Hand-over after the visit to a maker of welded steel frames

They want a floor-mounted six-axis arc welding robot arm, delivered with its wire feeder and MIG/MAG torch. They can't find enough welders, and will put it in identical cells. With their sister plants and our other enquiries, we expect 400 a year. It is a mid-priced product: cost counts, but so do weld position and uptime.

What it must do
- Carry 6 kg at a reach of 1,650 mm, from the base axis to the wrist centre. The load's centre may lie 200 mm ahead of the wrist centre and 100 mm off the last axis.
- Work all round its base, with no dead sector.
- Fold, as a bare arm, until the wrist centre is within 400 mm of the shoulder axis.
- Turn its three main axes at 190°/s or more, the next two at 320°/s and the last at 600°/s.
- Return to a taught point within ±0.1 mm.
- Feed 0.8 to 1.2 mm steel wire at up to 16 m/min.
- Hold its pose when power fails, and report a torch collision to the cell.
- Keep welding current out of the arm.

What it must fit
- Floor plate: four M16 anchors on a 300 mm square.
- Tool face: ISO 9409-1-40-4-M6.
- Torch: 350 A, air-cooled, round body of 32 mm, Euro plug.
- Cabinet: already chosen, with six 200 V servo drives, 24 V brake outputs and encoder inputs. All motor leads must unplug at the base.

Surroundings and handling
- Spatter, grinding dust and splashed coolant: IP65 for the arm. The feeder needn't reach that.
- It is craned in. Arm, feeder and torch together may weigh 190 kg at most.

The designer's answer:

**What 1,650 mm costs at the shoulder**

I put the shoulder axis 100 mm ahead of the base axis and 430 mm up, with a 650 mm lower arm and 900 mm from elbow to wrist centre: 100 + 650 + 900 = 1,650 mm. The worst static case is everything stretched out level. With my mass estimates and levers from the shoulder, that is lower arm 18 kg at 0.30 m, elbow and drives 22 at 0.68, feeder 10 at 0.75, forearm 10 at 1.25, wrist 3 at 1.55 and payload 6 at 1.75. The sum is 55.5 kg m, or 545 N m. The same sum about the elbow gives about 166 N m.

A parallel linkage would move the elbow drive down to the shoulder and save some 50 N m. But a parallelogram must stay about 30° short of its dead line, and at a fold of 150° the wrist is still 468 mm from the shoulder. The brief allows 400. With a drive in the elbow the fold reaches 163°, which brings the wrist to 337 mm. So the arm is a plain chain, and the lower arm stands on one side only. A second cheek would have to clear the elbow's motor cover, 155 mm out from the middle plane.

The feeder could stand on the floor, at the price of a torch cable several metres long. On the elbow it costs the shoulder 74 N m, and the torch cable needs only about a metre of free length. I accept the torque.

**Six drives**

Each motor has a brake and an absolute encoder. I take gearing efficiency as 80% for cycloidal and 70% for strain wave reducers, and rate each joint at or below the lesser of reducer and motor.

J1 has a 2 kW, 6.4 N m motor, a 26:91 spur pair and a hollow 32.5:1 cycloidal reducer, 113.75:1 in all. The reducer limits it to 490 N m, with 1,225 at peak. The stretched arm has about 70 kg m² about this axis, so it reaches 250°/s in about 0.25 s, rotors not counted. The spur pair puts the motor beside the axis and leaves the centre free for cables.

J2 uses the same motor straight on the axis with 120:1. It gives 600 N m against the 545 needed, and 1,500 at peak. That is the thinnest margin in the arm. J3 has 750 W through 26:52 and 69:1: 200 N m against 166.

At the wrist the load's lever is √(200² + 100²) = 224 mm, so 13.2 N m, plus about 1.2 for the wrist itself. J4 gives 25 N m and J5 gives 17. J6 needs 5.9 and gives 10. Motor speeds at 250, 250, 215, 365, 380 and 700°/s all stay within the motors' 5,000 or 6,000 rpm.

I could leave the J5 and J6 motors in the elbow and run concentric shafts down the forearm. Two flat 100 W motors in the fork weigh 1.6 kg together and cost J3 about 11 N m, which is cheaper than long shafts and their bearings. Belts under the side covers take the drive forward. J6 continues through a cross shaft and a mitre pair, so tilting J5 also turns J6, and the controller has to correct for it.

**Holding a 900 mm forearm**

The J4 unit's crossed roller bearing is good for 187 N m. I estimate 340 N m in a hard stop, so it can't carry the forearm alone. A long hub runs on through a 60 x 78 x 10 ball bearing about 105 mm further out, and the pair shares the moment.

**Castings**

Base and turret are ductile iron: they don't hang on the shoulder, and iron is stiff. The cast links beyond J2 are A356 aluminium. At its waist the lower arm is 148 mm deep and 78 wide with 8 mm walls, I ≈ 9.2 × 10⁶ mm⁴. Even the full 1,500 N m gives only 1,500,000 × 74 / (9.2 × 10⁶) = 12 MPa, a little more with the rounded corners, against about 60 in fatigue for sand-cast A356-T6. The section is there for stiffness and cable room.

At 400 a year, cored sand castings suit these hollow shapes, and die-casting tools would be hard to pay back. They ask for draft (mostly 1.5° on the links), 2.5 mm of stock on machined faces and inside radii of about 6 mm. Brackets are laser-cut and bent, small blocks milled, hubs and tubes turned. The feeder's lid and door are vacuum-formed ABS over one plug.

**A full circle, and where it ends**

A fixed stop at J1 would take its own width out of the circle. With a 20 mm rib and a 26 mm buffer at 127 mm radius, about 21° would be lost. So a dog hangs in the turret and a rib in the base swings it through 25° before it stops. The range is ±180°, and the stop comes two degrees later.

The J2 and J3 stops are blocks with rubber pads. At peak torque J2's lug presses with 1,500 / 0.115 = 13 kN. A 12 mm dowel in the line of the blow sees 115 MPa in shear, and the screws are spared that. But at 250°/s the stretched arm (59 kg m²) brings 59 × 4.36² / 2 = 560 J, and a 6 mm pad crushed flat passes on 560 / 0.006 = 93 kN, or 820 MPa. So the stop isn't shown to hold at speed: it needs buffers with more travel and stronger pins, and J1 and J3 need the same sum.

**Leads inside, welding bundle outside**

Twelve motor leads enter through two sockets at the back of the base and rise through a tube of 40 mm bore. Four end at the shoulder motors. Eight go through the turret's tunnel and the cable cover into the hollow lower arm, then through the J3 tube. Four of them pass the 17 mm J4 tube. J1's twist is spread over at least 450 mm.

The 34 mm welding bundle would fill the J1 tube by itself, so it climbs the outside of the lower arm in clamps. Its loop behind the elbow bends on 3.5 diameters or more.

The feed roll turns at 860°/s: π × 40 × 860/360 = 300 mm/s, or 18 m/min. At 3 N m that takes 45 W of its 60 W motor. A phenolic adapter 16 mm thick separates the torch and its collision sensor from the flange, and the wire drive, current terminal and conduit coupling are insulated too.

**Building and servicing it**

The J1 reducer goes under the turret, and both go into the base. Then come the shoulder drive, lower arm, elbow, forearm, fork and wrist, and last the harness, covers, feeder and torch. A pilot or one round dowel centres each located joint, and where its angle matters a diamond pin clocks it, so no joint has two close round fits. Zero holes across each joint take gauge pins. The wrist belts must go on together with their driven pulleys, because the motor slots give only ±2 mm. That makes a belt change slower.

**Against the brief**

- 6 kg at 1,650 mm, with the stated offsets: to be tested. The rated torques cover the estimated static load at every joint, but J2 has only 9% in hand, on estimated masses and without the weight of the cables. Both must be worked out before release, and above 600 N m J2 needs a larger drive.
- No dead sector: met by the joint, ±180°. Whether the welding bundle and the wire conduit follow the whole circle from the floor is to be tested.
- Fold to 400 mm: met, 337 mm for the bare arm. With feeder and torch fitted, the controller narrows J3 to J6.
- Speeds: met, 250, 250 and 215°/s against 190, then 365 and 380 against 320, then 700 against 600.
- ±0.1 mm: to be tested at full stretch. The J1 spur pair's 0.15 mm backlash becomes 0.15 / 68.25 / 32.5 × 1,738 = 0.12 mm at the stretched flange. Gravity doesn't take it up at J1, and the reducers add their own. A point taught on one tooth flank and reached on the other is off by all of it. This is the target most at risk. A finer spur pair wouldn't cure it: cycloidal reducers are commonly allowed 1 arc minute of lost motion, which alone is 1,738 × π / 10,800 = 0.5 mm at the flange. So the controller must stop J1 0.1° short of each point and creep up from the side of the point before, in teaching as in the run. This isn't in the model yet, and the chosen cabinet must be able to do it. Within a weld J1 creeps anyway, and runs on without the stop. The 0.1° is 1,738 × 0.1 × π / 180 = 3.0 mm at the flange, enough to take up the 0.12 + 0.5 = 0.62 mm. The same flanks then bear both times, and the 0.62 mm cancels out. What scatter remains is to be measured.
- 16 m/min of wire: met, 18.
- Holding on power loss: brakes on all six motors, holding to be tested. Collision signal: met, by a 24 V break contact.
- Insulation: to be tested.
- Anchors, tool face, torch and Euro plug: met, with four 18 mm holes on the 300 mm square, four M6 on a 40 mm circle and a 32 mm collar.
- Cabinet: the voltages fit and all motor leads unplug at the base, but its drives must be checked for 11 A, 33 at peak, and for these encoders.
- IP65: to be tested, with the sole sealed to the floor plate. The feeder is outside it.
- 190 kg: to be tested. The mass budget is 162 kg, which leaves 28 kg for cables and for errors in my estimates. Two M12 eyes on the turret, each good for 240 kg at 45°, carry the lift and a third on the arm steadies it.
- Uptime: not shown. The lives of reducers, belts and leads are to be worked out.
- Mid price: not costed. It needs quotes for 400 a year.

design.py (build123d, millimetres) builds the pieces and their assembly, and ends with product, the parts list, where each made piece names the folder of its shop programs. Its other words: bodies: what moves as one, the first standing still; joins: how the copies of a body hold; joints: a tree, each at 0 in the pose drawn; after: joints that move first; holds_by: the pair that keeps a setting, or hand, or load; stops: copies that meet at the end of a range; couples: gears, screws, belts and cables; followers: pushed along until they touch; cables: drawn only; order: each copy with the way it comes from, and how far; show: about six seconds of the product at work; stands: false if it is held, hung or bolted down; mounted: what a wall, door or bench holds; pushed: stays until it is moved on; limbs: a latch, tab or flap that bends as part of its piece; yearly: how many are made in a year; spec: the ratings, loads, sizes and flows of such a product; drives: what moves each axis; tools: tool points with their payload. Part 1 of 5:

FILE: design.py
"""Six-axis arc welding robot, 6 kg at 1,650 mm, with wire feeder and torch."""

import math
from bisect import bisect
from functools import cache
from itertools import accumulate
from typing import NamedTuple

from build123d import *


# ---------------------------------------------------------------- Axes
SHOULDER_X, SHOULDER_Z = 100, 430  # J2 ahead of J1 and above the floor
LOWER_ARM, FOREARM_L, FLANGE_L = 650, 900, 88
SWING, LEAN, FOLD, ROLL, TILT, TWIST = 45, 33, 72, -10, 49, 25  # J1 to J6 as the robot stands, counted from straight up
RANGES = {"J1": (-180, 180), "J2": (-105, 145), "J3": (-150, 163), "J4": (-270, 270), "J5": (-145, 145), "J6": (-360, 360)}

X, Y, Z = Vector(1, 0, 0), Vector(0, 1, 0), Vector(0, 0, 1)
BASE = Rot(0, 0, -SWING)
TURRET = Location()  # each link has x along it and y across
LOWER = Pos(SHOULDER_X, 0, SHOULDER_Z) * Rot(0, LEAN - 90, 0)
ELBOW = LOWER * Pos(LOWER_ARM, 0, 0) * Rot(0, FOLD, 0)
FOREARM = ELBOW * Pos(FOREARM_L, 0, 0) * Rot(ROLL, 0, 0)  # from the wrist centre
WRIST = FOREARM * Rot(0, TILT, 0)
TOOL = WRIST * Pos(FLANGE_L, 0, 0) * Rot(TWIST, 0, 0) * Rot(0, 90, 0) * Rot(0, 0, 180)  # z out of the flange, x toward the torch

# ---------------------------------------------------------------- Shop standards
STOCK, DRAFT, BLEND, LEAD_IN = 2.5, 1.5, 6, 0.5  # machining stock, draft and inside radius of castings; chamfer of seats
PLAY, CASE_PLAY, BEARING_GRIP = 0.04, 0.12, 0.01  # off the diameter of a spigot, and of one over 100 across; a thin bearing's k5 shaft
UNIT_GAP, O_RING_LEAD = 0.3, 1  # between the parts of a bought unit; chamfer of a bore that an O-ring enters
GASKET, GASKET_SET = 1, 0.8  # a flat gasket, free and squeezed
FOAM, FOAM_SET, LAND = 1.5, 1, {4: 7, 5: 8.5}  # the closed-cell gasket of a long cover, free and squeezed; the lands round its screws, on which the cover stops
PITCH = {3: 0.5, 4: 0.7, 5: 0.8, 6: 1, 8: 1.25, 10: 1.5, 12: 1.75}
CLEARANCE = {3: 3.4, 4: 4.5, 5: 5.5, 6: 6.6, 8: 9, 10: 11, 16: 18}
COUNTERBORE = {3: 6.5, 4: 8, 5: 10, 6: 11, 8: 15, 10: 18, 16: 32}
CAP_HEAD = {3: (5.5, 2.5), 4: (7, 3), 5: (8.5, 4), 6: (10, 5), 8: (13, 6), 10: (16, 8)}  # ISO 4762: across, key
BUTTON_HEAD = {3: (5.7, 1.65), 4: (7.6, 2.2), 5: (9.5, 2.75), 6: (10.5, 3.3)}  # ISO 7380: across, high
SUNK_HEAD = 2.24  # ISO 10642: across, in diameters
DOWEL, SMALL_DOWEL, STOP_DOWEL, DOWEL_ROOM = (6, 16), (4, 10), (12, 24), 1  # m6 pins, tight in H7 holes: across, long; room under each end
DIAMOND_LAND, DIAMOND_FLANK = 0.2, 30  # a diamond pin's head bears on two lands, so many diameters wide, and bears 0.1 of error in its hole's distance; its flanks' angle
DIAMOND_GRIP = 0.025  # its shank is ground to s6, and so much over its H7 hole
ZERO_HOLE = (3, 4)  # across, deep
THIN_BEARING = (60, 78, 10)  # at J4 and J5: tight on its shaft, and free to slide in an H7 seat
BUFFER_T, OVERRUN = 6, 1  # pads of 90 Shore A, bonded to the stops; they are met a degree past the ranges
EYE, EYE_SHANK, EYE_COLLAR, EYE_RING = 12, 20.5, (30, 10), (30, 54)  # DIN 580 M12: 340 kg along its axis, 240 kg at 45 degrees


class Cut(NamedTuple):
    """Like holes, seats or faces: where their mouths lie, and the way that they open."""
    kind: str
    at: list
    out: Vector
    d: float | tuple
    depth: float
    head: tuple = (0, 0)  # counterbore: across, deep
    through: bool = False
    lead: float = LEAD_IN


def clear(at, out, screw, depth, sunk=0):
    return Cut("drilled", at, out, CLEARANCE[screw], depth, (COUNTERBORE[screw] * bool(sunk), sunk), True)


def countersunk(at, out, screw, depth, sunk=0):
    return Cut("countersunk", at, out, CLEARANCE[screw], depth, (SUNK_HEAD * screw + 2 * sunk, sunk), True)


def drilled(at, out, d, depth):
    return Cut("drilled", at, out, d, depth, through=True)


def tapped(at, out, screw, depth, through=False):
    return Cut("tapped", at, out, screw, depth, through=through)


def reamed(at, out, d, depth, through=False):
    return Cut("reamed", at, out, d, depth, through=through)


def dowelled(at, out, dowel=DOWEL):
    """Blind holes for half a dowel's length."""
    return reamed(at, out, dowel[0], dowel[1] / 2 + DOWEL_ROOM)


def zero_hole(at, out, proud=0):
    """One of the two holes that stand in line across a joint at its zero, where they take a gauge's pins"""
    return reamed([Vector(at) + out * proud], out, ZERO_HOLE[0], ZERO_HOLE[1] + proud)


def seat(at, out, d, depth, through=False, lead=LEAD_IN):
    """An H7 bore with a lead-in."""
    return Cut("seat", [at], out, d, depth, through=through, lead=lead)


def recess(at, out, d, depth, through=False):
    return Cut("recess", [at], out, d, depth, through=through)


def faced(at, out, size, stock=STOCK + 0.5):
    """A round or oblong patch that is milled flat, down to the point given."""
    return Cut("faced", [Vector(at) + out * stock], out, size, stock)


def circle_of(n, pcd, start=0, centre=(0, 0)):
    turns = [math.radians(start + 360 * k / n) for k in range(n)]
    return [(centre[0] + pcd / 2 * math.cos(a), centre[1] + pcd / 2 * math.sin(a)) for a in turns]


def grid(us, vs):
    return [(u, v) for u in us for v in vs]


def both(size, centre=0):
    return centre - size, centre + size


def on_x(x, points):
    return [(x, y, z) for y, z in points]


def on_y(y, points):
    return [(x, y, z) for x, z in points]


def on_z(z, points):
    return [(x, y, z) for x, y in points]


def facing(at, out, across=None):
    """The plane at a point that looks along out."""
    return Plane(at, across or (Y if abs(Vector(out).X) > 0.9 else X), out)


def mount(at, out, across=None):
    return Location(facing(at, out, across))


def side(y):
    """A plane across the link for sketches in (x, z); it looks toward -y."""
    return Plane.XZ.offset(-y)


def section_of(profile):
    """A face through (u, v), or (u, v, radius) where the corner is rounded."""
    points = [p[:2] for k, p in enumerate(profile) if p[:2] != profile[k - 1][:2]]
    face = Face(Wire.make_polygon(points))
    for p in profile:
        if len(p) > 2:
            face = face.fillet_2d(p[2], [min(face.vertices(), key=lambda v: math.dist((v.X, v.Y), p[:2]))])
    return face if face.normal_at().Z > 0 else -face


def turned(profile, plane=Plane.XY):
    """A body of revolution about the plane's normal, from (r, z) corners."""
    return Solid.revolve(Plane.XZ * section_of(profile), 360, Axis.Z).moved(Location(plane))


def rod(d, z0, z1, plane=Plane.XY):
    return Solid.make_cylinder(d / 2, abs(z1 - z0), plane.offset(min(z0, z1)))


def block(xs, ys, zs):
    return Solid.make_box(*(max(v) - min(v) for v in (xs, ys, zs)), Plane((min(xs), min(ys), min(zs))))


def hull(circles, grow=0):
    """The face that a string encloses round circles (u, v, r), listed anticlockwise; a negative r is a hollow."""
    circles = [(Vector(u, v), r + grow) for u, v, r in circles]
    normals = []
    for (a, ra), (b, rb) in zip(circles, circles[1:] + circles[:1]):
        turn = math.atan2((b - a).Y, (b - a).X) - math.acos((ra - rb) / (b - a).length)
        normals.append(Vector(math.cos(turn), math.sin(turn)))
    edges = []
    for k, (centre, r) in enumerate(circles):
        before, after, (ahead, r_ahead) = normals[k - 1], normals[k], circles[(k + 1) % len(circles)]
        edges.append(Edge.make_tangent_arc(centre + before * r, Vector(-before.Y, before.X), centre + after * r))
        edges.append(Edge.make_line(centre + after * r, ahead + after * r_ahead))
    return Face(Wire(edges))


def corners(us, vs, r):
    """The corner circles of a rounded oblong."""
    (u0, u1), (v0, v1) = (min(us) + r, max(us) - r), (min(vs) + r, max(vs) - r)
    return [(u0, v0, r), (u1, v0, r), (u1, v1, r), (u0, v1, r)]


def prism(face, plane, height, draft=0, edge=0):
    """A face drawn out along the plane's normal (against it, if the height is negative), with draft and a rounded far edge."""
    way = 1 if height > 0 else -1
    face = face if face.normal_at().Z * way > 0 else -face
    solid = Solid.extrude_taper(face, Z * height, draft) if draft else Solid.extrude(face, Z * height)
    if edge:
        solid = solid.fillet(edge, solid.faces().sort_by(Axis.Z)[-1 if way > 0 else 0].edges())
    return solid.moved(Location(plane))


def drafted(us, vs, plane, height):
    """A block that is widest on the parting plane; it gives flat faces their draft."""
    lean, (u0, u1), (v0, v1) = height * math.tan(math.radians(DRAFT)), us, vs
    rim = lambda inset, z: Wire.make_polygon([(u0 + inset, v0 + inset, z), (u1 - inset, v0 + inset, z), (u1 - inset, v1 - inset, z), (u0 + inset, v1 - inset, z)])
    return Solid.make_loft([rim(lean, -height), rim(0, 0), rim(lean, height)], True).moved(Location(plane))


def drill_depth(cut):
    """Blind threads are drilled three pitches deeper."""
    return cut.depth + (3 * PITCH[cut.d] if cut.kind == "tapped" and not cut.through else 0)


def cutters(*cuts):
    """The room that cuts take out of a piece."""
    solids = []
    for cut in cuts:
        if isinstance(cut.d, tuple):
            tool = prism(hull(corners(both(cut.d[0] / 2), both(cut.d[1] / 2), 8)), Plane.XY, -cut.depth)
        else:
            r, (head, sunk) = cut.d / 2, cut.head
            mouth, foot = [(r, 0)], [(r, -cut.depth), (0, -cut.depth)]
            if cut.kind == "seat":
                mouth = [(r + cut.lead, 0), (r, -cut.lead)]
            elif cut.kind == "countersunk":
                mouth = [(head / 2, 0), (r, r - head / 2)]
            elif head:
                mouth = [(head / 2, 0), (head / 2, -sunk), (r, -sunk)]
            if drill_depth(cut) > cut.depth:
                core = r - PITCH[cut.d] / 2
                foot = [(r, -cut.depth), (core, -cut.depth), (core, -drill_depth(cut)), (0, -drill_depth(cut))]
            tool = turned([(0, 0), *mouth, *foot])
        solids += [tool.moved(mount(at, cut.out)) for at in cut.at]
    return solids


def machine(*cuts):
    """Takes cuts out of the piece that is being built."""
    add(cutters(*cuts), mode=Mode.SUBTRACT)


def neutral_line(thickness, radius):
    return 0.38 if radius <= thickness else 0.43 if radius <= 3 * thickness else 0.5


def bend_length(thickness, angle, radius):
    return math.radians(abs(angle)) * (radius + neutral_line(thickness, radius) * thickness)


def folded(flat, thickness, bends):
    """The legs and bends of a blank that is bent along lines across x: (x of the line, angle, inner radius)."""
    blank, place, start, parts = prism(flat, Plane.XY, thickness), Location(), -2000, []
    for x, angle, radius in bends:
        half = bend_length(thickness, angle, radius) / 2
        leg = blank.intersect(block((start, x - half), both(2000), both(50))).solids()[0]
        pivot = Pos(x - half, 0, thickness + radius if angle > 0 else -radius)
        end = leg.faces().filter_by(Axis.X).sort_by(Axis.X)[-1]
        parts += [leg.moved(place), Solid.revolve(end, abs(angle), Axis(pivot.position, Y * (-1 if angle > 0 else 1))).moved(place)]
        place, start = place * pivot * Rot(0, -angle, 0) * pivot.inverse() * Pos(-2 * half, 0, 0), x + half
    return parts + [blank.intersect(block((start, 2000), both(2000), both(50))).solids()[0].moved(place)]


def section(x, y0, y1, z0, z1, n, mid, slope):
    """The outline across X at x: y0 to y1 wide at height mid, z0 to z1 high; n is 2 for an ellipse, 6 for nearly square."""
    y, half, edges = (y0 + y1) / 2, (y1 - y0) / 2, []
    for high in (z1 - mid, z0 - mid):
        lean = min(slope * abs(high), 0.6 * half)
        turns = [k * math.pi / 400 for k in range(401)]
        rise = [abs(math.sin(t)) ** (2 / n) if 0 < k < 400 else 0 for k, t in enumerate(turns)]
        fine = [Vector(x, y + (half - lean * r) * math.copysign(abs(math.cos(t)) ** (2 / n), math.cos(t)), mid + high * r) for t, r in zip(turns, rise)]
        run = [0, *accumulate((b - a).length for a, b in zip(fine, fine[1:]))]
        spots = [(bisect(run, s := run[-1] * k / 12) - 1, s) for k in range(1, 12)]
        points = [fine[0], *(fine[i] + (fine[i + 1] - fine[i]) * ((s - run[i]) / (run[i + 1] - run[i])) for i, s in spots), fine[-1]]
        ways = [Vector(0, -lean, way * high).normalized() * (run[-1] / 12) for way in (1, -1)]
        edges.append(Edge.make_spline(points, ways, parameters=list(range(13)), scale=False))
    return Wire(edges)


def closing(row, depth, how):
    """Rows that close an end over depth: as a barrel about "y", or "flat" with an edge of that radius."""
    x, y0, y1, z0, z1, n, mid = row
    rows = []
    for f in (0.12, 0.2, 0.3, 0.4, 0.5, 0.6, 0.7, 0.8, 0.87, 0.93, 0.97, 0.99, 1):
        high, edge = (f, 0) if how == "y" else (1, abs(depth) * (1 - f))
        rows.append((x + depth * (1 - math.sqrt(1 - f * f)), y0 + edge, y1 - edge, mid + (z0 - mid) * high + edge, mid + (z1 - mid) * high - edge, n, mid))
    return rows


def even(rows):
    """Rows at even steps, on curves that pass through the given ones and never overshoot them."""
    steps = [math.hypot(b[0] - a[0], max(abs(v - u) for u, v in zip(a[1:5], b[1:5]))) for a, b in zip(rows, rows[1:])]
    rates = [[(v - u) / h for u, v in zip(a, b)] for a, b, h in zip(rows, rows[1:], steps)]
    slopes = [rates[0], *([2 * p * q / (p + q) if p * q > 0 else 0 for p, q in zip(a, b)] for a, b in zip(rates, rates[1:])), rates[-1]]
    out, count = [], min(max(round(sum(steps) / 15), 20), 40)
    for i in range(count):
        s, k = i * sum(steps) / (count - 1), 0
        while k < len(steps) - 1 and s > steps[k]:
            s, k = s - steps[k], k + 1
        t, h = s / steps[k], steps[k]
        out.append([(1 + 2 * t) * (1 - t) ** 2 * a + t * (1 - t) ** 2 * h * p + t * t * (3 - 2 * t) * b + t * t * (t - 1) * h * q
                    for a, b, p, q in zip(rows[k], rows[k + 1], slopes[k], slopes[k + 1])])
    return out


def lofted(rows, plane=Plane.XY, wall=0, start=None, end=None):
    """A smooth body along X through rows (x, y0, y1, z0, z1, n, mid), parted at mid; with wall, the room inside it."""
    rows = [(x, y0 + wall, y1 - wall, z0 + wall, z1 - wall, n, mid) for x, y0, y1, z0, z1, n, mid in rows]
    if start:
        rows = closing(rows[0], *start) + rows[1:]
    if end:
        rows = rows[:-1] + closing(rows[-1], -end[0], end[1])[::-1]
    rows = even(rows)
    near = [(rows[max(k - 1, 0)], rows[min(k + 1, len(rows) - 1)]) for k in range(len(rows))]
    steep = [min(math.hypot(1, max(abs(b[1] - a[1]), abs(b[2] - a[2])) / (b[0] - a[0])), 4) for a, b in near]
    return Solid.make_loft([plane * section(*row, math.tan(math.radians(DRAFT)) * s) for row, s in zip(rows, steep)])


# ---------------------------------------------------------------- Bought drives
class Reducer(NamedTuple):
    """A closed reducer with its own output bearing. Its flange seats on z = 0, and the output looks up."""
    ratio: float
    flange_d: float
    flange_t: float  # negative where the flange lies on the input side
    pcd: float
    n: int
    screw: int
    body_d: float
    depth: float
    out_z: float
    out_d: float
    out_pcd: float
    out_n: int
    out_screw: int
    shaft_d: float
    bore: float = 0  # for cables
    head: tuple = ()  # input end: across, high, screw circle, screw
    proud: float = 5  # the output stands so far out of the case

    def flange_holes(self, centre=(0, 0)):
        return circle_of(self.n, self.pcd, 180 / self.n, centre)

    def out_holes(self, centre=(0, 0)):
        return circle_of(self.out_n, self.out_pcd, 180 / self.out_n, centre)

    def dowel(self, centre=(0, 0)):
        return circle_of(1, self.out_pcd, 0, centre)

    def pin(self):
        return DOWEL if self.body_d > 100 else SMALL_DOWEL

    def input_holes(self):
        return circle_of(6, self.head[2])


J1_GEAR = Reducer(32.5, 222, 18, 204, 12, 8, 182, 16, 52, 150, 122, 8, 10, 60, 48, (84, 8, 70, 5))
J2_GEAR = Reducer(120, 183, 18, 171, 12, 6, 160, 32, 33, 134, 104, 8, 10, 32)
J3_GEAR = Reducer(69, 148, 12, 137, 12, 5, 124, 36, 30, 106, 82, 8, 8, 42, 33, (60, 7, 51, 4))
J4_GEAR = Reducer(50, 95, 8, 84, 12, 3, 74, 25.5, 19, 62, 48, 8, 4, 26, 21, (34, 6, 27.5, 3))
J5_GEAR = Reducer(80, 80, -6, 71, 8, 4, 62, 6, 19, 52, 32, 6, 4, 8, proud=9.5)
J6_GEAR = Reducer(50, 68, 6, 61, 8, 3, 54, 22, 14, 47, 38, 8, 3, 11)
PILOT_DEPTH, INPUT_SPIGOT = 3, 6  # an output enters its link so deep; a gear's bore is so much wider than the hollow shaft's
PLUG, WRIST_GREASE_PLUG = (10, 8), (6, 6)  # screw plugs: thread, long
ARM_LOOM, TRUNK, CLIP_T, CLIP_W, CLIP_EAR = 18, 35, 1.4, 12, 8  # P-clips round the arm's leads and round all leads; from the loop to its screw
CLIP_AXIS, CLIP_SCREW = ({d: d / 2 + more for d in (ARM_LOOM, TRUNK)} for more in (CLIP_T, CLIP_EAR))
O_RING_CORD, O_RING_GROOVE, O_RING_Z = 2.5, (3.4, 2), -7  # round a cycloidal reducer's body; groove wide, deep


class Motor(NamedTuple):
    """An AC servo motor with brake and absolute encoder. Its flange seats on z = 0, the shaft looks up, the plugs along x."""
    square: float
    length: float
    pilot_d: float
    pcd: float
    screw: int
    flange_t: float
    shaft_d: float
    shaft_l: float
    shoulder: float  # where a keyed hub stops; 0 for a shaft with a flat
    plug: tuple  # across, high

    def holes(self, centre=(0, 0)):
        return circle_of(4, self.pcd, 45, centre)

    def plugs(self):
        """Power and brake, then encoder."""
        return [(self.square / 2 + self.plug[1], 0, -self.length * part) for part in (0.5, 0.85)]


ARM_MOTOR = Motor(100, 190, 95, 115, 8, 10, 19, 45, 14, (26, 22))
ELBOW_MOTOR = Motor(80, 126, 70, 90, 5, 8, 19, 36, 5, (18, 10))
ROLL_MOTOR = Motor(60, 100, 50, 70, 4, 6, 11, 30, 0, (16, 8))
WRIST_MOTOR = Motor(60, 78, 50, 70, 4, 6, 8, 24, 0, (16, 6))
MOTOR_PILOT, KEY_W, KEY_TOP, SHAFT_FLAT, END_SCREW = 2.5, 6, 12, 0.5, 5  # DIN 6885 key 6 x 6 in a shaft of 19

MODULE, BACKLASH, PINION_TEETH, J1_TEETH, J3_TEETH = 1.5, 0.075, 26, 91, 52
PINION_L, PINION_FACE, PINION_HUB, PINION_ROOM, WHEEL_FACE, END_WASHER = 32, 19, 30, 45, 15, (28, 4)
J1_CENTRES = MODULE * (PINION_TEETH + J1_TEETH) / 2
J3_CENTRES = MODULE * (PINION_TEETH + J3_TEETH) / 2

BELT_PITCH, BELT_W, BELT_BACK, BELT_LAND = 3, 9, 0.8, 0.38  # HTD 3M
PULLEY_HUB, PULLEY_FLANGE, PULLEY_FACE = 7.5, 1.2, 10.3
PULLEY_MID = PULLEY_HUB + PULLEY_FLANGE + PULLEY_FACE / 2
J4_BELT, J5_BELT, J6_BELT = (30, 45, 78), (24, 24, 140), (24, 24, 200)  # teeth: motor's pulley, driven pulley, belt


def pitch_radius(teeth):
    return teeth * BELT_PITCH / (2 * math.pi)


def belt_centres(belt):
    r1, r2, centres = pitch_radius(belt[0]), pitch_radius(belt[1]), belt[2]
    for _ in range(20):
        a = math.asin((r1 - r2) / centres)
        centres = (belt[2] * BELT_PITCH - r1 * (math.pi + 2 * a) - r2 * (math.pi - 2 * a)) / (2 * math.cos(a))
    return centres


# ---------------------------------------------------------------- Base below its top
FOOT, FOOT_T, ANCHORS, JACKS = 340, 20, 300, 260
BASE_R, BASE_TOP, BASE_WALL = 160, 180, 9
J1_SEAT = BASE_TOP + 2  # the turret's underside
CARRIER_Z = J1_SEAT - J1_GEAR.out_z
DECK_Z, DECK_T, DECK_BOSS = 110, 14, 172
BOX_X, BOX_W, BOX_TOP, BOX_FLANGE = -240, 250, 142, 16
BOX_MOUTH = corners(both(BOX_W / 2 - 22), (26, 116), 10)  # in (y, z)
J1_TUBE = (45, 40, 70, 4, 58)  # outside, bore, flange across and thick, screw circle
PLATE_SCREWS = grid(both(BOX_W / 2 - 13), (22, 71, 120)) + grid(both(38), both(53, BOX_TOP / 2))
BASE_CLIP_X, BASE_CLIP_POST = -114, (5, 30, 6)  # the leads twist over the 450 mm or more between this clip and the turret's ends; its post: thread, long, stud
# J1 stop: a dog hangs in the turret. A rib in the base's well swings it to the end of its pocket, which it reaches two degrees past each end of the range
DOG_X, DOG_Z, DOG_D, DOG_ENDS, DOG_PIN, DOG_BUFFER, DOG_SWING = 127, 210, 18, (-70, 10), (8, 40), (26, 24), 25
RIB_T, RIB_TOP, RIB_IN = 20, 156, 114

BASE_SOLE = faced((-35, 0, 0), -Z, (430, 350))
BASE_RIM = faced((0, 0, BASE_TOP), Z, 2 * BASE_R + 4)
BASE_BACK = faced((BOX_X, 0, BOX_TOP / 2), -X, (BOX_W + 10, BOX_TOP + 10), 6)
BASE_BOSS = faced((0, 0, CARRIER_Z + PILOT_DEPTH), Z, DECK_BOSS + 4)
BASE_PILOT = seat((0, 0, CARRIER_Z + PILOT_DEPTH), Z, J1_GEAR.out_d, PILOT_DEPTH)
BASE_TUBE_FACE = recess((0, 0, DECK_Z), -Z, J1_TUBE[2] + 4, 2)
BASE_TUBE_BORE = seat((0, 0, DECK_Z + 2), -Z, J1_TUBE[0], CARRIER_Z - DECK_Z - 2, True)
BASE_TUBE_THREADS = tapped(on_z(DECK_Z + 2, circle_of(3, J1_TUBE[4])), -Z, 4, 10)
BASE_CARRIER_HOLES = clear(on_z(DECK_Z, J1_GEAR.out_holes()), -Z, J1_GEAR.out_screw, CARRIER_Z - DECK_Z, 2)
BASE_DOWEL = dowelled(on_z(CARRIER_Z, J1_GEAR.dowel()), Z)
BASE_ANCHORS = clear(on_z(FOOT_T, grid(both(ANCHORS / 2), both(ANCHORS / 2))), Z, 16, FOOT_T, 2)
BASE_JACKS = tapped(on_z(0, grid(both(JACKS / 2 - 3), both(ANCHORS / 2))), -Z, 10, FOOT_T, True)
BASE_DECK_THREADS = tapped(on_z(DECK_Z + DECK_T, circle_of(4, 250, 45)), Z, PLUG[0], DECK_T, True)  # hold the casting on the mill, then take plugs
BASE_WEEPS = [drilled([way * BASE_R + Z * (DECK_Z + DECK_T + 3.5)], way, 6, 24) for way in (Y, -Y)]  # drain the well round the J1 reducer
BASE_EARTH_FACE = recess((-100, -40, DECK_Z), -Z, 32, 2)
BASE_EARTH_THREAD = tapped([(-100, -40, DECK_Z + 2)], -Z, 4, 8)
BASE_PLATE_THREADS = tapped(on_x(BOX_X, PLATE_SCREWS), -X, 5, 11)
BASE_CLIP_FACE = recess((BASE_CLIP_X, CLIP_SCREW[TRUNK], DECK_Z), -Z, 32, 2)
BASE_CLIP_THREAD = tapped([(BASE_CLIP_X, CLIP_SCREW[TRUNK], DECK_Z + 2)], -Z, BASE_CLIP_POST[0], 8)
BASE_ZERO = zero_hole((0, BASE_R - 4, BASE_TOP - 6), Y, 0.5)


@cache
def base_casting():
    top, inner = BASE_TOP + STOCK, BASE_R - BASE_WALL
    box = corners((BOX_X - 5.2, -80), both(BOX_W / 2), 8)
    with BuildPart() as casting:
        for outline in (corners(both(FOOT / 2), both(FOOT / 2), 20), box):
            add(prism(hull(outline), Plane.XY.offset(FOOT_T), -FOOT_T - STOCK, DRAFT))
        add(prism(hull(box), Plane.XY.offset(FOOT_T), BOX_TOP - FOOT_T, DRAFT, 4))
        add(turned([(0, FOOT_T), (BASE_R + 5, FOOT_T), (BASE_R, FOOT_T + 5, 8), (BASE_R - 4, top), (0, top)]))
        fillet(casting.edges(Select.NEW), BLEND)
        deck, boss = DECK_Z + DECK_T, CARRIER_Z + PILOT_DEPTH + STOCK
        add(turned([(0, boss), (DECK_BOSS / 2 - 1, boss), (DECK_BOSS / 2, deck, 3), (inner - 6, deck, 8), (inner - 4, top), (0, top)]), mode=Mode.SUBTRACT)
        rib = prism(hull([(0, deck - 2, RIB_T / 2 + 1), (0, RIB_TOP - RIB_T / 2, RIB_T / 2)]), Plane.YZ.offset(-inner), inner - RIB_IN + 2)
        add(rib.cut(turned([(0, DECK_Z), (RIB_IN - 1, DECK_Z), (RIB_IN + 1, top), (0, top)])))
        fillet(casting.edges(Select.NEW), BLEND / 2)
    return casting.part


@cache
def base_core():
    inner, mouth = BASE_R - BASE_WALL, Plane.YZ.offset(BOX_X - 10)
    with BuildPart() as core:
        add(turned([(0, -STOCK), (inner, -STOCK), (inner - 3, DECK_Z, 8), (0, DECK_Z)]))
        add(prism(hull(BOX_MOUTH), mouth, 30))
        box = prism(hull(corners(both(BOX_W / 2 - 12), (10, BOX_TOP - BASE_WALL), 8)), Plane.YZ.offset(BOX_X + BOX_FLANGE), -BOX_X - BOX_FLANGE - 100)
        add(box.cut(rod(2 * BASE_R, 0, BOX_TOP)))
        add(prism(hull(corners(both(70), (10, DECK_Z - 10), 10)), Plane.YZ.offset(-BASE_R - 5), 60))  # cable way
    return core.part


def make_base():
    with BuildPart() as base:
        add(base_casting())
        add(base_core(), mode=Mode.SUBTRACT)
        machine(BASE_SOLE, BASE_RIM, BASE_BACK, BASE_ANCHORS, BASE_JACKS, BASE_PLATE_THREADS)
        machine(BASE_BOSS, BASE_PILOT, BASE_CARRIER_HOLES, BASE_DOWEL, BASE_DECK_THREADS, *BASE_WEEPS)
        machine(BASE_TUBE_FACE, BASE_TUBE_BORE, BASE_TUBE_THREADS, BASE_EARTH_FACE, BASE_EARTH_THREAD, BASE_CLIP_FACE, BASE_CLIP_THREAD, BASE_ZERO)
    return base.part


# ---------------------------------------------------------------- Turret
TABLE_R, TABLE_TOP = BASE_R - 4, 240
SHOULDER = (SHOULDER_X, SHOULDER_Z)
RING_R, J2_SEAT, J2_MOTOR_Y, RING_WALL = 103, -80, 4, 16
PEDESTAL, PEDESTAL_POCKETS = [(*SHOULDER, RING_R), (48, 275, 68)], [(18, 330, 20), (84, 290, 26)]
TUNNEL_X, TUNNEL_Z, TUNNEL_NEAR, TUNNEL_FAR = 6, 262, -217, 162  # leads the harness to the cable cover
TUNNEL_END, TUNNEL_BORE = (72, 64), (50, 44)
TUNNEL_SCREWS = grid(both(27, TUNNEL_X), both(23, TUNNEL_Z))
TUNNEL_DOWELS = grid(both(31, TUNNEL_X), [TUNNEL_Z])
J1_WHEEL_Z = J1_SEAT + J1_GEAR.depth + J1_GEAR.head[1]
J1_MOTOR_Z = J1_WHEEL_Z - 2 + PINION_L + ARM_MOTOR.shoulder
J1_SEAL, GEAR_ROOM_TOP, J1_PAD_R, PINION_WALL = (45, 62, 8), 229, 68, 10
TURRET_EYES, TURRET_EYE_Z = circle_of(2, 256, 45), TABLE_TOP - 4  # two slings here carry the folded robot, a third on the arm's eye steadies it
DOG_POCKET = (DOG_D + 0.4, (DOG_D + 2 * (DOG_Z - J1_SEAT) * math.sin(math.radians(DOG_SWING))) / math.cos(math.radians(DOG_SWING)))
J2_STOP_ANGLE, J2_STOP_R, J2_STOP = 35, RING_R + 4, (36, 24, 88)  # above the level; block wide, high, long
J2_STOP_FACE = facing(on_y(J2_SEAT / 2, circle_of(1, 2 * J2_STOP_R, J2_STOP_ANGLE, SHOULDER))[0], Vector(*on_y(0, circle_of(1, 2, J2_STOP_ANGLE))[0]), Y)
J2_STOP_SCREWS, J2_STOP_DOWELS = grid(both(10), [0]), grid(both(28), [0])
LUG_WAY, LUG_REACH = (RING_R + 0.5, 136), -60  # the arm's lugs reach over the ring so far, and run in a groove of the pedestal


def on_stop_face(points):
    return [J2_STOP_FACE.from_local_coords(at) for at in on_z(0, points)]


TURRET_SOLE = faced((0, 0, J1_SEAT), -Z, 2 * TABLE_R + 4)
TURRET_J1_BORE = seat((0, 0, J1_SEAT), -Z, J1_GEAR.body_d, J1_GEAR.depth + 2, lead=O_RING_LEAD)
TURRET_SEAL_SEAT = seat((0, 0, GEAR_ROOM_TOP), -Z, J1_SEAL[1], J1_SEAL[2])
TURRET_TUBE_HOLE = recess((0, 0, GEAR_ROOM_TOP + J1_SEAL[2]), -Z, J1_TUBE[0] + 3, 18)
TURRET_J1_THREADS = tapped(on_z(J1_SEAT, J1_GEAR.flange_holes()), -Z, J1_GEAR.screw, 16)
TURRET_PAD = faced((-J1_CENTRES - 10, 0, J1_MOTOR_Z), Z, (122, 2 * J1_PAD_R + 4), 6)
TURRET_PAD_PILOT = seat((-J1_CENTRES, 0, J1_MOTOR_Z), Z, ARM_MOTOR.pilot_d, 4)
TURRET_PINION_ROOM = recess((-J1_CENTRES, 0, J1_MOTOR_Z - 4), Z, PINION_ROOM, J1_MOTOR_Z - J1_SEAT - J1_GEAR.depth - 4.5)
TURRET_PAD_THREADS = tapped(on_z(J1_MOTOR_Z, ARM_MOTOR.holes((-J1_CENTRES, 0))), Z, ARM_MOTOR.screw, 12.5)
TURRET_RING_FACE = faced((SHOULDER_X, J2_SEAT, SHOULDER_Z), -Y, 2 * RING_R + 46)
TURRET_J2_BORE = seat((SHOULDER_X, J2_SEAT, SHOULDER_Z), -Y, J2_GEAR.body_d, J2_GEAR.depth + 2, lead=O_RING_LEAD)
TURRET_J2_THREADS = tapped(on_y(J2_SEAT, J2_GEAR.flange_holes(SHOULDER)), -Y, J2_GEAR.screw, 14)
TURRET_MOTOR_FACE = faced((SHOULDER_X, J2_MOTOR_Y, SHOULDER_Z), Y, 154)
TURRET_MOTOR_PILOT = seat((SHOULDER_X, J2_MOTOR_Y, SHOULDER_Z), Y, ARM_MOTOR.pilot_d, RING_WALL + J2_MOTOR_Y, True)
TURRET_MOTOR_THREADS = tapped(on_y(J2_MOTOR_Y, ARM_MOTOR.holes(SHOULDER)), Y, ARM_MOTOR.screw, 13)
TURRET_TUNNEL_FACES = [faced((TUNNEL_X, y, TUNNEL_Z), out, (90, 80)) for y, out in ((TUNNEL_NEAR, -Y), (TUNNEL_FAR, Y))]
TURRET_TUNNEL_THREADS = [tapped(on_y(y, TUNNEL_SCREWS), out, 6, 14) for y, out in ((TUNNEL_NEAR, -Y), (TUNNEL_FAR, Y))]
TURRET_TUNNEL_DOWELS = dowelled(on_y(TUNNEL_NEAR, TUNNEL_DOWELS), -Y, SMALL_DOWEL)
TURRET_STOP_THREADS = tapped(on_stop_face(J2_STOP_SCREWS), J2_STOP_FACE.z_dir, 10, 15)
TURRET_STOP_DOWELS = dowelled(on_stop_face(J2_STOP_DOWELS), J2_STOP_FACE.z_dir, STOP_DOWEL)
TURRET_LUG_WAY = recess((SHOULDER_X, J2_SEAT - STOCK - 0.5, SHOULDER_Z), -Y, 2 * LUG_WAY[1], LUG_REACH + 2 - J2_SEAT + STOCK + 0.5)
TURRET_DOG_POCKET = recess((DOG_X, 0, J1_SEAT), -Z, DOG_POCKET, DOG_Z - J1_SEAT + 15)
TURRET_DOG_THREAD = tapped([(TABLE_R, 0, DOG_Z)], X, PLUG[0], PLUG[1] + 2.5)  # a screw plug holds the dog's pin against the floor of its hole
TURRET_DOG_HOLE = reamed(TURRET_DOG_THREAD.at, X, DOG_PIN[0], PLUG[1] + DOG_PIN[1])
TURRET_EYE_FACES = Cut("recess", on_z(TABLE_TOP, TURRET_EYES), Z, EYE_COLLAR[0] + 2, TABLE_TOP - TURRET_EYE_Z)
TURRET_EYE_THREADS = tapped(on_z(TURRET_EYE_Z, TURRET_EYES), Z, EYE, EYE_SHANK + 3)
TURRET_ZEROS = [zero_hole((0, TABLE_R, J1_SEAT + 6), Y), zero_hole((SHOULDER_X + RING_R - 2, J2_SEAT + 6, SHOULDER_Z), X, 0.5)]
TURRET_CLAMP_HOLES = drilled(on_z(TABLE_TOP, circle_of(2, 264, 130) + circle_of(1, 264, 26)), Z, 9, 22)  # hold the casting on the mill; they open into the drained well
TURRET_GREASE = [tapped([(56, 28, TABLE_TOP - 0.5), (-45, -66, TABLE_TOP - 1.5)], Z, PLUG[0], 14, True),  # inlet and outlet of J1, then of J2
                 tapped([(SHOULDER_X, J2_MOTOR_Y, SHOULDER_Z - 62)], Y, PLUG[0], RING_WALL + J2_MOTOR_Y, True), tapped([(SHOULDER_X, -30, SHOULDER_Z + RING_R - 0.5)], Z, PLUG[0], 28, True)]
TURRET_STOP_FACE = faced(J2_STOP_FACE.origin, J2_STOP_FACE.z_dir, (100, 100), 5)


@cache
def turret_casting():
    """Parted across J2, through the J1 axis."""
    root = corners(both(TUNNEL_END[0] / 2 + 4, TUNNEL_X), both(TUNNEL_END[1] / 2 + 4, TUNNEL_Z), 13)
    pad = facing((-J1_CENTRES, 0, 0), Z)
    with BuildPart() as casting:
        add(turned([(0, J1_SEAT - STOCK), (TABLE_R, J1_SEAT - STOCK), (TABLE_R, TABLE_TOP + 1, 16), (0, TABLE_TOP + 1)]))
        add(drafted(both(200), (100, TABLE_TOP), side(0), 200), mode=Mode.INTERSECT)
        add(rod(2 * J1_PAD_R - 2, 205, J1_MOTOR_Z + 8, pad).intersect(drafted(both(200), (100, J1_MOTOR_Z + STOCK + 1.5), side(0), 200)))
        add(prism(hull(PEDESTAL), side(0), STOCK - J2_SEAT, DRAFT))
        add(prism(Face(Wire.make_circle(74)), side(0).shift_origin((SHOULDER_X, 0, SHOULDER_Z)), -J2_MOTOR_Y - STOCK, 10))
        add(prism(hull(root), side(0), STOCK - TUNNEL_NEAR, 1))
        add(prism(hull(root), side(0), -STOCK - TUNNEL_FAR, 1))
        stop_pad = hull(corners((RING_R - 20, J2_STOP_R + 4), both(J2_STOP[0] / 2 + 3), 4))
        add(prism(Pos(SHOULDER) * Rot(0, 0, J2_STOP_ANGLE) * stop_pad, side(0), STOCK - J2_SEAT, DRAFT))
        fillet(casting.edges(Select.NEW), BLEND)
        add([prism(Pos(x, z) * Face(Wire.make_circle(r)), side(J2_SEAT - STOCK), J2_SEAT - STOCK + RING_WALL, 2, 6) for x, z, r in PEDESTAL_POCKETS], mode=Mode.SUBTRACT)
    return casting.part


@cache
def turret_cores():
    sole, j1_r, j2_r = J1_SEAT - STOCK, J1_GEAR.body_d / 2 - STOCK, J2_GEAR.body_d / 2 - STOCK
    pad = lambda half: hull(corners((100, TABLE_R + 10), both(half), 2))
    bosses = [rod(PINION_ROOM + 2 * PINION_WALL, sole, TABLE_TOP, Plane((-J1_CENTRES, 0, 0))), prism(pad(DOG_POCKET[1] / 2 + 12), Plane.XY.offset(sole), TABLE_TOP - sole),
              *(prism(pad(EYE), Plane((0, 0, TABLE_TOP), (*at, 0)), -40, 0, 1) for at in TURRET_EYES)]
    with BuildPart() as under:  # gear room, and the hollow of the skirt
        add(turned([(0, sole), (j1_r, sole), (j1_r, GEAR_ROOM_TOP, 10), (0, GEAR_ROOM_TOP)]))
        add(turned([(112, sole), (TABLE_R - 9, sole), (TABLE_R - 9, 225, 10), (112, 225, 10)]).cut(*bosses))
    with BuildPart() as ring:
        floor = RING_WALL
        pilot_r, back, front = ARM_MOTOR.pilot_d / 2 - STOCK, -J2_MOTOR_Y - STOCK, STOCK - J2_SEAT
        add(turned([(0, back), (pilot_r, back), (pilot_r, floor), (j2_r, floor, 6), (j2_r, front), (0, front)], facing((SHOULDER_X, 0, SHOULDER_Z), -Y)))
    bore = hull(corners(both(TUNNEL_BORE[0] / 2, TUNNEL_X), both(TUNNEL_BORE[1] / 2, TUNNEL_Z), 20))
    return under.part, ring.part, prism(bore, side(TUNNEL_FAR + STOCK), TUNNEL_FAR - TUNNEL_NEAR + 2 * STOCK)


def make_turret():
    with BuildPart() as turret:
        add(turret_casting())
        add(turret_cores(), mode=Mode.SUBTRACT)
        machine(TURRET_SOLE, TURRET_J1_BORE, TURRET_SEAL_SEAT, TURRET_TUBE_HOLE, TURRET_J1_THREADS)
        machine(TURRET_PAD, TURRET_PAD_PILOT, TURRET_PINION_ROOM, TURRET_PAD_THREADS)
        machine(TURRET_RING_FACE, TURRET_J2_BORE, TURRET_J2_THREADS, TURRET_MOTOR_FACE, TURRET_MOTOR_PILOT, TURRET_MOTOR_THREADS)
        machine(*TURRET_TUNNEL_FACES, *TURRET_TUNNEL_THREADS, TURRET_STOP_FACE, TURRET_STOP_THREADS, TURRET_CLAMP_HOLES, *TURRET_GREASE)
        machine(TURRET_TUNNEL_DOWELS, TURRET_STOP_DOWELS, TURRET_DOG_POCKET, TURRET_DOG_HOLE, TURRET_DOG_THREAD, TURRET_EYE_FACES, TURRET_EYE_THREADS, *TURRET_ZEROS)
        ring, stop_pad = rod(2 * LUG_WAY[0], *both(100), facing((SHOULDER_X, 0, SHOULDER_Z), Y)), rod(2 * RING_R, *both(50), J2_STOP_FACE)
        add(cutters(TURRET_LUG_WAY)[0].cut(ring, stop_pad), mode=Mode.SUBTRACT)
    return turret.part


# ---------------------------------------------------------------- Lower arm
ARM_PARTING, ARM_WALL = 118, 8  # heights of this link count outward from the robot's middle plane
ARM_ROWS = [(0, -98, 98, 100, 207, 4.4, ARM_PARTING), (70, -98, 98, 97, 207, 4.4, ARM_PARTING), (130, -88, 88, 91, 192, 4.4, ARM_PARTING),
            (205, -74, 74, 83, 161, 4.6, ARM_PARTING), (330, -76, 76, 79, 152, 5, ARM_PARTING), (490, -84, 84, 79, 147, 5, ARM_PARTING),
            (590, -88, 88, 79, 143, 5, ARM_PARTING), (LOWER_ARM, -88, 88, 79, 141, 5, ARM_PARTING)]
HUB_R, HUB_IN, HUB_OUT, HUB_MOUTH = 104, 2 - J2_SEAT, 212, 64
J2_FACE, HUB_PLATE = J2_GEAR.out_z - J2_SEAT, 17
J2_SEAL, J2_TUBE, HUB_RIM, HUB_CLIP_X = (110, 140, 12), (110, 100, 128, 3, 119), 15, 22  # close the hub against the cable cover
J3_SEAT = -58
HEAD_R, HEAD_IN, HEAD_OUT, HEAD_MOUTH = 94, 2 - J3_SEAT, 147, 69
J3_FACE, HEAD_PLATE, HEAD = J3_GEAR.out_z - J3_SEAT, 14, (LOWER_ARM, 0)
CAP_R, CAP_H, CAP_SCREWS = 88, 38, circle_of(5, 156, 10)
J3_TUBE = (30, 26, 54, 3, 44)
CLAMP_PADS, CLAMP_SCREWS = ((212, 166), (476, 156)), both(32)  # along the arm and high; across
J3_LUG_R, J3_LUG_D, J3_LUG_IN = 120, 18, 64
J2_LUG_FACE, J2_LUG_EDGE = J2_STOP[0] / 2 + BUFFER_T, 4
J2_LUG, J2_LUG_ROOT = [(108, 0), (126, 0), (115, 26), (97, 26)], [(92, 0), (126, 0), (115, 26), (64, 44)]  # corners: along the stop's face, and back from it
J2_LUGS = [(J2_STOP_ANGLE - 90 + end + way * OVERRUN, way) for end, way in zip(RANGES["J2"], (-1, 1))]  # where the stop lies when each lug meets it
ARM_EYE_Z = HEAD_R - 2.5

ARM_PILOTS = [seat((0, PILOT_DEPTH - J2_FACE, 0), Y, J2_GEAR.out_d, PILOT_DEPTH), seat((LOWER_ARM, PILOT_DEPTH - J3_FACE, 0), Y, J3_GEAR.out_d, PILOT_DEPTH)]
ARM_DOWELS = [dowelled(on_y(-J2_FACE, J2_GEAR.dowel()), Y), dowelled(on_y(-J3_FACE, J3_GEAR.dowel(HEAD)), Y)]
ARM_HUB_HOLES = clear(on_y(-J2_FACE - HUB_PLATE, J2_GEAR.out_holes()), -Y, J2_GEAR.out_screw, HUB_PLATE, 2)
ARM_HEAD_FLOOR = faced((LOWER_ARM, -J3_FACE - HEAD_PLATE, 0), -Y, 104)
ARM_HEAD_HOLES = clear(on_y(-J3_FACE - HEAD_PLATE, J3_GEAR.out_holes(HEAD)), -Y, J3_GEAR.out_screw, HEAD_PLATE)
ARM_TUBE_BORE = seat((LOWER_ARM, -J3_FACE - HEAD_PLATE, 0), -Y, J3_TUBE[0], HEAD_PLATE, True)
ARM_TUBE_THREADS = tapped(on_y(-J3_FACE - HEAD_PLATE, circle_of(3, J3_TUBE[4], 0, HEAD)), -Y, 4, 9)
ARM_HUB_FACE = faced((0, -HUB_OUT, 0), -Y, 2 * HUB_R - 16)
ARM_SEAL_SEAT = seat((0, -HUB_OUT, 0), -Y, J2_SEAL[1], J2_SEAL[2])
ARM_CLIP_FACE = recess((0, -J2_FACE - HUB_PLATE, 0), -Y, 80, 2)
ARM_CLIP_THREAD = tapped([(HUB_CLIP_X, 2 - J2_FACE - HUB_PLATE, CLIP_SCREW[ARM_LOOM])], -Y, 5, 8)
ARM_EARTH_THREAD = tapped([(LOWER_ARM, -J3_FACE - HEAD_PLATE, 36)], -Y, 4, 8)
ARM_CAP_FACE = faced((LOWER_ARM, -HEAD_OUT, 0), -Y, 2 * HEAD_R)
ARM_CAP_THREADS = tapped(on_y(-HEAD_OUT, [(LOWER_ARM + u, v) for u, v in CAP_SCREWS]), -Y, 5, 10)
ARM_EYE_FACE = faced((LOWER_ARM, -HEAD_OUT, ARM_EYE_Z), Z, (64, 2 * (HEAD_OUT - ARM_PARTING) + EYE_COLLAR[0] + 2))
ARM_EYE_THREAD = tapped([(LOWER_ARM, -ARM_PARTING, ARM_EYE_Z)], Z, EYE, ARM_EYE_Z - HEAD_MOUTH, True)
ARM_ZEROS = [zero_hole((0, -HUB_IN - 6, 1 - HUB_R), -Z, 0.5), zero_hole((LOWER_ARM, -HEAD_IN - 8, 2 - HEAD_R), -Z, 0.5)]
ARM_PAD_FACES = [faced((x, -high, 0), -Y, (30, 100)) for x, high in CLAMP_PADS]
ARM_PAD_THREADS = [tapped(on_y(-high, grid([x], CLAMP_SCREWS)), -Y, 6, 14) for x, high in CLAMP_PADS]


def lug_outline(points, angle, way, grow=0):
    return Rot(0, 0, angle) * hull([(u, way * (J2_LUG_FACE + J2_LUG_EDGE + v), J2_LUG_EDGE) for u, v in points[::way]], grow)


@cache
def lower_arm_casting():
    hub, head, parting = side(0), facing((LOWER_ARM, 0, 0), -Y), side(-ARM_PARTING)
    hub_floor, head_floor = J2_FACE - PILOT_DEPTH, J3_FACE - PILOT_DEPTH
    with BuildPart() as casting:
        add(lofted(ARM_ROWS, side(0)))
        add(turned([(0, HUB_IN), (HUB_R - 1, HUB_IN), (HUB_R, ARM_PARTING), (HUB_R - 3, HUB_OUT + STOCK, 16), (0, HUB_OUT + STOCK)], hub))
        add(turned([(0, HEAD_IN), (HEAD_R - 2, HEAD_IN, 4), (HEAD_R, ARM_PARTING), (HEAD_R - 2, HEAD_OUT + STOCK, 3), (0, HEAD_OUT + STOCK)], head))
        fillet(casting.edges(Select.NEW), BLEND + 2)
        add([prism(lug_outline(J2_LUG_ROOT, *lug, 1.5), parting, HUB_IN - ARM_PARTING, DRAFT) for lug in J2_LUGS])
        add(turned([(0, J3_LUG_IN), (J3_LUG_D / 2 - 0.3, J3_LUG_IN, 2), (J3_LUG_D / 2 + 0.5, 86), (0, 86)], facing((LOWER_ARM - J3_LUG_R, 0, 0), -Y)))
        fillet(casting.edges(Select.NEW), BLEND - 2)
        add([prism(lug_outline(J2_LUG, *lug, 0.3), side(-HUB_IN), -HUB_IN - LUG_REACH, DRAFT, 2) for lug in J2_LUGS])
        for x, high in CLAMP_PADS:
            add(prism(hull([(x, z, 14) for z in CLAMP_SCREWS]), side(-ARM_PARTING - 10), high + STOCK - ARM_PARTING - 10, 3))
            fillet(casting.edges(Select.NEW), BLEND)
        add(turned([(0, HUB_IN), (96, HUB_IN), (95, hub_floor, 3), (0, hub_floor)], hub), mode=Mode.SUBTRACT)  # skirts over the reducers
        add(turned([(0, HEAD_IN), (80, HEAD_IN), (79, head_floor, 4), (0, head_floor)], head), mode=Mode.SUBTRACT)
    return casting.part

@cache
def lower_arm_core():
    hub, head = side(0), facing((LOWER_ARM, 0, 0), -Y)
    hub_floor, head_floor = J2_FACE + HUB_PLATE, J3_FACE + HEAD_PLATE + STOCK
    with BuildPart() as core:
        add(lofted(ARM_ROWS, side(0), ARM_WALL))
        add([rod(2 * HUB_R, 0, hub_floor, hub), rod(J2_SEAL[1] + 16, HUB_OUT - HUB_RIM, HUB_OUT, hub)], mode=Mode.SUBTRACT)
        add([rod(2 * HEAD_R - 8, 0, head_floor, head), rod(2 * HEAD_R - 8, HEAD_OUT - 16, 200, head)], mode=Mode.SUBTRACT)
        add([rod(20, high - 20, high, facing((x, 0, z), -Y)) for x, high in CLAMP_PADS for z in CLAMP_SCREWS], mode=Mode.SUBTRACT)
        add(turned([(0, hub_floor), (HUB_R - 9, hub_floor, 5), (HUB_R - 11, HUB_OUT - HUB_RIM, 12), (HUB_MOUTH, HUB_OUT - HUB_RIM), (HUB_MOUTH, HUB_OUT + STOCK), (0, HUB_OUT + STOCK)], hub))
        add(turned([(0, head_floor), (HEAD_R - 10, head_floor, 5), (HEAD_R - 10, HEAD_OUT - 16, 5), (HEAD_MOUTH, HEAD_OUT - 16), (HEAD_MOUTH, HEAD_OUT + STOCK), (0, HEAD_OUT + STOCK)], head))
        add(prism(hull(corners(both(EYE + 1, LOWER_ARM), (HEAD_MOUTH + 1, HEAD_R), 5)), side(-J3_FACE), HEAD_OUT - J3_FACE), mode=Mode.SUBTRACT)  # boss of the eye bolt
    return core.part


def make_lower_arm():
    with BuildPart() as arm:
        add(lower_arm_casting())
        add(lower_arm_core(), mode=Mode.SUBTRACT)
        machine(*ARM_PILOTS, *ARM_DOWELS, ARM_HUB_FACE, ARM_HUB_HOLES, ARM_HEAD_FLOOR, ARM_HEAD_HOLES)
        machine(ARM_TUBE_BORE, ARM_TUBE_THREADS, ARM_CAP_FACE, ARM_CAP_THREADS, *ARM_PAD_FACES, *ARM_PAD_THREADS, ARM_EYE_FACE, ARM_EYE_THREAD)
        machine(ARM_SEAL_SEAT, ARM_CLIP_FACE, ARM_CLIP_THREAD, ARM_EARTH_THREAD, *ARM_ZEROS)
    return arm.part


# ---------------------------------------------------------------- Covers: each lies with its rim on z = 0
COVER_WALL = 4
CAP_HOLES = clear(on_z(CAP_H, CAP_SCREWS), Z, 5, CAP_H, CAP_H - 8)

BOOT_PLATE_T, BOOT_H, BOOT_EDGE = 5, 46, 22
BOOT = [(*SHOULDER, 88), (-68, 408, -50), (-76, 304, 44), (-66, 258, 40), (56, 274, 58)]  # in (x, z), round the J2 axis and the tunnel's mouth
BOOT_SCREWS = [(112, 504), (168, 402), (88, 246), (-78, 236), (-98, 322), (14, 396)]
BOOT_HOLES = clear(on_z(BOOT_H, BOOT_SCREWS), Z, 5, BOOT_H + FOAM_SET, BOOT_H - 24)

LID_RIM, LID_LOW, LID_HIGH = 66, 36, 88  # elbow cover: where it seats; its heights over the J4 and J3 motors
COLLAR = [(-86, -44, 35), (184, -40, 25), (184, 40, 25), (-86, 44, 35)]
COLLAR_MOUTH = [(-92, -48, 12), (186, -30, 12), (186, 30, 12), (-92, 48, 12)]
LID_TOWER = corners((-111, 20), both(58), 18)
LID_SCREWS = [(x, way * z) for x, z in ((-70, 70), (45, 63), (140, 58)) for way in (-1, 1)]
LID_HOLES = clear(on_z(LID_LOW, LID_SCREWS), Z, 5, LID_LOW, LID_LOW - 24)

FORK_SIDE, SIDE_H = 50, 29
SIDE_COVER = [(-330, 0, 53), (0, 0, 47)]
SIDE_SCREWS = [(x, way * z) for x, z in ((-352, 39), (-219, 44), (-58, 41)) for way in (-1, 1)]
SIDE_HOLES = clear(on_z(SIDE_H, SIDE_SCREWS), Z, 4, SIDE_H + FOAM_SET, SIDE_H - 13)
BOOT_LANDS, SIDE_LANDS = (LAND[5], BOOT_SCREWS), (LAND[4], SIDE_SCREWS)


def rim_face(circles):
    us, vs = [u + way * r for u, v, r in circles if r > 0 for way in (-1, 1)], [v + way * r for u, v, r in circles if r > 0 for way in (-1, 1)]
    return faced(((min(us) + max(us)) / 2, (min(vs) + max(vs)) / 2, 0), -Z, (max(us) - min(us) + 4, max(vs) - min(vs) + 4))


def tub(circles, height, edge, wall=0, draft=3):
    """A drafted shell's outside from its rim's stock up, or with wall the room inside it."""
    return prism(hull(circles, -wall), Plane.XY.offset(-STOCK), height + STOCK - wall, draft, edge - wall)


def screw_posts(holes, height):
    """Tapered posts from a cover's rim up into its wall."""
    r = holes.head[0] / 2 + 2.5
    return [turned([(0, -STOCK), (r, -STOCK), (r + 0.03 * height, height), (0, height)], Plane((x, y, 0))) for x, y, _ in holes.at]


def screw_lands(d, places):
    return [rod(d, -FOAM_SET, 0, Plane(at)) for at in on_z(0, places)]


def room_in(shells, holes, height):
    """A cover's core: its inside, less the screw posts."""
    with BuildPart() as room:
        add(shells)
        add(screw_posts(holes, height), mode=Mode.SUBTRACT)
    return room.part


def dome(wall=0):
    with BuildPart() as solid:
        with BuildSketch(Plane.XZ):
            with BuildLine():
                r, top = CAP_R - wall, CAP_H - wall
                Spline((r - 0.3, 4), (0.87 * r, 0.52 * top), (0.5 * r, 0.87 * top), (0, top), tangents=((-0.05, 1), (-1, 0)))
                Polyline((0, top), (0, -STOCK), (r, -STOCK), (r - 0.3, 4))
            make_face()
        revolve(axis=Axis.Z)
    return solid.part


def elbow_cap_casting():
    return dome(), room_in(dome(COVER_WALL + 1), CAP_HOLES, CAP_H)


def cable_cover_casting():
    return tub(BOOT, BOOT_H, BOOT_EDGE), room_in(tub(BOOT, BOOT_H, BOOT_EDGE, COVER_WALL), BOOT_HOLES, BOOT_H)


def elbow_cover_casting():
    outside, inside = ([tub(COLLAR, LID_LOW, 12, wall), tub(LID_TOWER, LID_HIGH, 12, wall, DRAFT)] for wall in (0, COVER_WALL))
    with BuildPart() as casting:
        add(outside[0])
        add(outside[1])
        fillet(casting.edges(Select.NEW), BLEND)
    return casting.part, room_in(inside, LID_HOLES, LID_LOW)


def side_cover_casting():
    return tub(SIDE_COVER, SIDE_H, 17), room_in(tub(SIDE_COVER, SIDE_H, 17, COVER_WALL), SIDE_HOLES, SIDE_H)


CAP_RIM, BOOT_RIM, LID_FACE, SIDE_RIM = (rim_face(circles) for circles in ([(0, 0, CAP_R)], BOOT, COLLAR, SIDE_COVER))


def make_elbow_cap():
    outside, core = elbow_cap_casting()
    with BuildPart() as cap:
        add(outside)
        add(core, mode=Mode.SUBTRACT)
        machine(CAP_RIM, CAP_HOLES)
    return cap.part


def make_cable_cover():
    outside, core = cable_cover_casting()
    with BuildPart() as cover:
        add(outside)
        add(core, mode=Mode.SUBTRACT)
        machine(BOOT_RIM)
        add(screw_lands(*BOOT_LANDS))
        machine(BOOT_HOLES)
    return cover.part


def make_elbow_cover():
    outside, core = elbow_cover_casting()
    with BuildPart() as cover:
        add(outside)
        add(core, mode=Mode.SUBTRACT)
        machine(LID_FACE, LID_HOLES)
    return cover.part


def make_side_cover():
    outside, core = side_cover_casting()
    with BuildPart() as cover:
        add(outside)
        add(core, mode=Mode.SUBTRACT)
        machine(SIDE_RIM)
        add(screw_lands(*SIDE_LANDS))
        machine(SIDE_HOLES)
    return cover.part


# ---------------------------------------------------------------- Elbow housing
NOSE_X, NOSE_R, J4_SEAT = 240, 57.5, 226
SNOUT_PILOT, SNOUT_FLANGE, SNOUT_L, SNOUT_SCREWS = J4_GEAR.flange_d + 1, 9, 110, circle_of(12, 104.5)  # the J4 bearing housing, which ends the nose
ELBOW_ROWS = [(-130, -84, 84, -54, 55, 3.6, 0), (-60, -92, 90, -54, 55, 3.6, 0), (10, -96, 91, -54, 55, 3.6, 0), (100, -86, 85, -54, 55, 3.4, 0),
              (175, -74, 75, -56, 56, 2.9, 0), (214, -65, 66, -NOSE_R, NOSE_R, 2.25, 0), (NOSE_X + STOCK, -NOSE_R, NOSE_R, -NOSE_R, NOSE_R, 2, 0)]
ELBOW_ROOM = [(28, -84, 81, -46, 47, 3.5, 0), (100, -76, 74, -46, 47, 3.4, 0), (175, -64, 65, -47, 47, 2.9, 0), (198, -58, 59, -47, 47, 2.6, 0)]
ELBOW_TAIL = [(-121, -76, 76, -46, 47, 3.6, 0), (-30, -86, 83, -46, 47, 3.6, 0)]
J3_WHEEL_Y = J3_SEAT + J3_GEAR.depth + J3_GEAR.head[1]
J3_MOTOR_Y = J3_WHEEL_Y - 2 + PINION_L + ELBOW_MOTOR.shoulder
J3_SEAL, J3_ROOM_Y = (30, 47, 7), 6
RISER_Z, RISER_X, RISER_SCREWS = 100, (-16, 144), grid((12, 122), both(28))
J3_STOP_X, J3_STOP_T = (97, 168), 18
J3_STOP_Z = [way * (J3_LUG_R * math.sin(math.radians(180 - abs(end) - OVERRUN)) - J3_LUG_D / 2) for way, end in zip((1, -1), RANGES["J3"])]
J3_STOP_SCREWS = grid([140], both(18, round(sum(J3_STOP_Z) / 2)))
J3_STOP_DOWELS = grid([112], both(18, round(sum(J3_STOP_Z) / 2)))
J4_PLATE_X, J4_PLATE_T, J4_EARS = 164, 10, both(51)

ELBOW_J3_FACE = faced((0, J3_SEAT, 0), -Y, 188)
ELBOW_J3_BORE = seat((0, J3_SEAT, 0), -Y, J3_GEAR.body_d, J3_GEAR.depth + 2, lead=O_RING_LEAD)
ELBOW_J3_THREADS = tapped(on_y(J3_SEAT, J3_GEAR.flange_holes()), -Y, J3_GEAR.screw, 12)
ELBOW_SEAL_SEAT = seat((0, J3_ROOM_Y, 0), -Y, J3_SEAL[1], J3_SEAL[2])
ELBOW_TUBE_HOLE = recess((0, J3_ROOM_Y + J3_SEAL[2], 0), -Y, J3_TUBE[0] + 4, J3_MOTOR_Y + STOCK - J3_ROOM_Y - J3_SEAL[2], True)
ELBOW_STOP_FACE = faced((sum(J3_STOP_X) / 2, J3_SEAT, sum(J3_STOP_Z) / 2), -Y, (88, 92))
ELBOW_STOP_THREADS = tapped(on_y(J3_SEAT, J3_STOP_SCREWS), -Y, 6, 16, True)
ELBOW_STOP_DOWELS = dowelled(on_y(J3_SEAT, J3_STOP_DOWELS), -Y)
ELBOW_RIM = faced((44, LID_RIM, 0), Y, (340, 170))
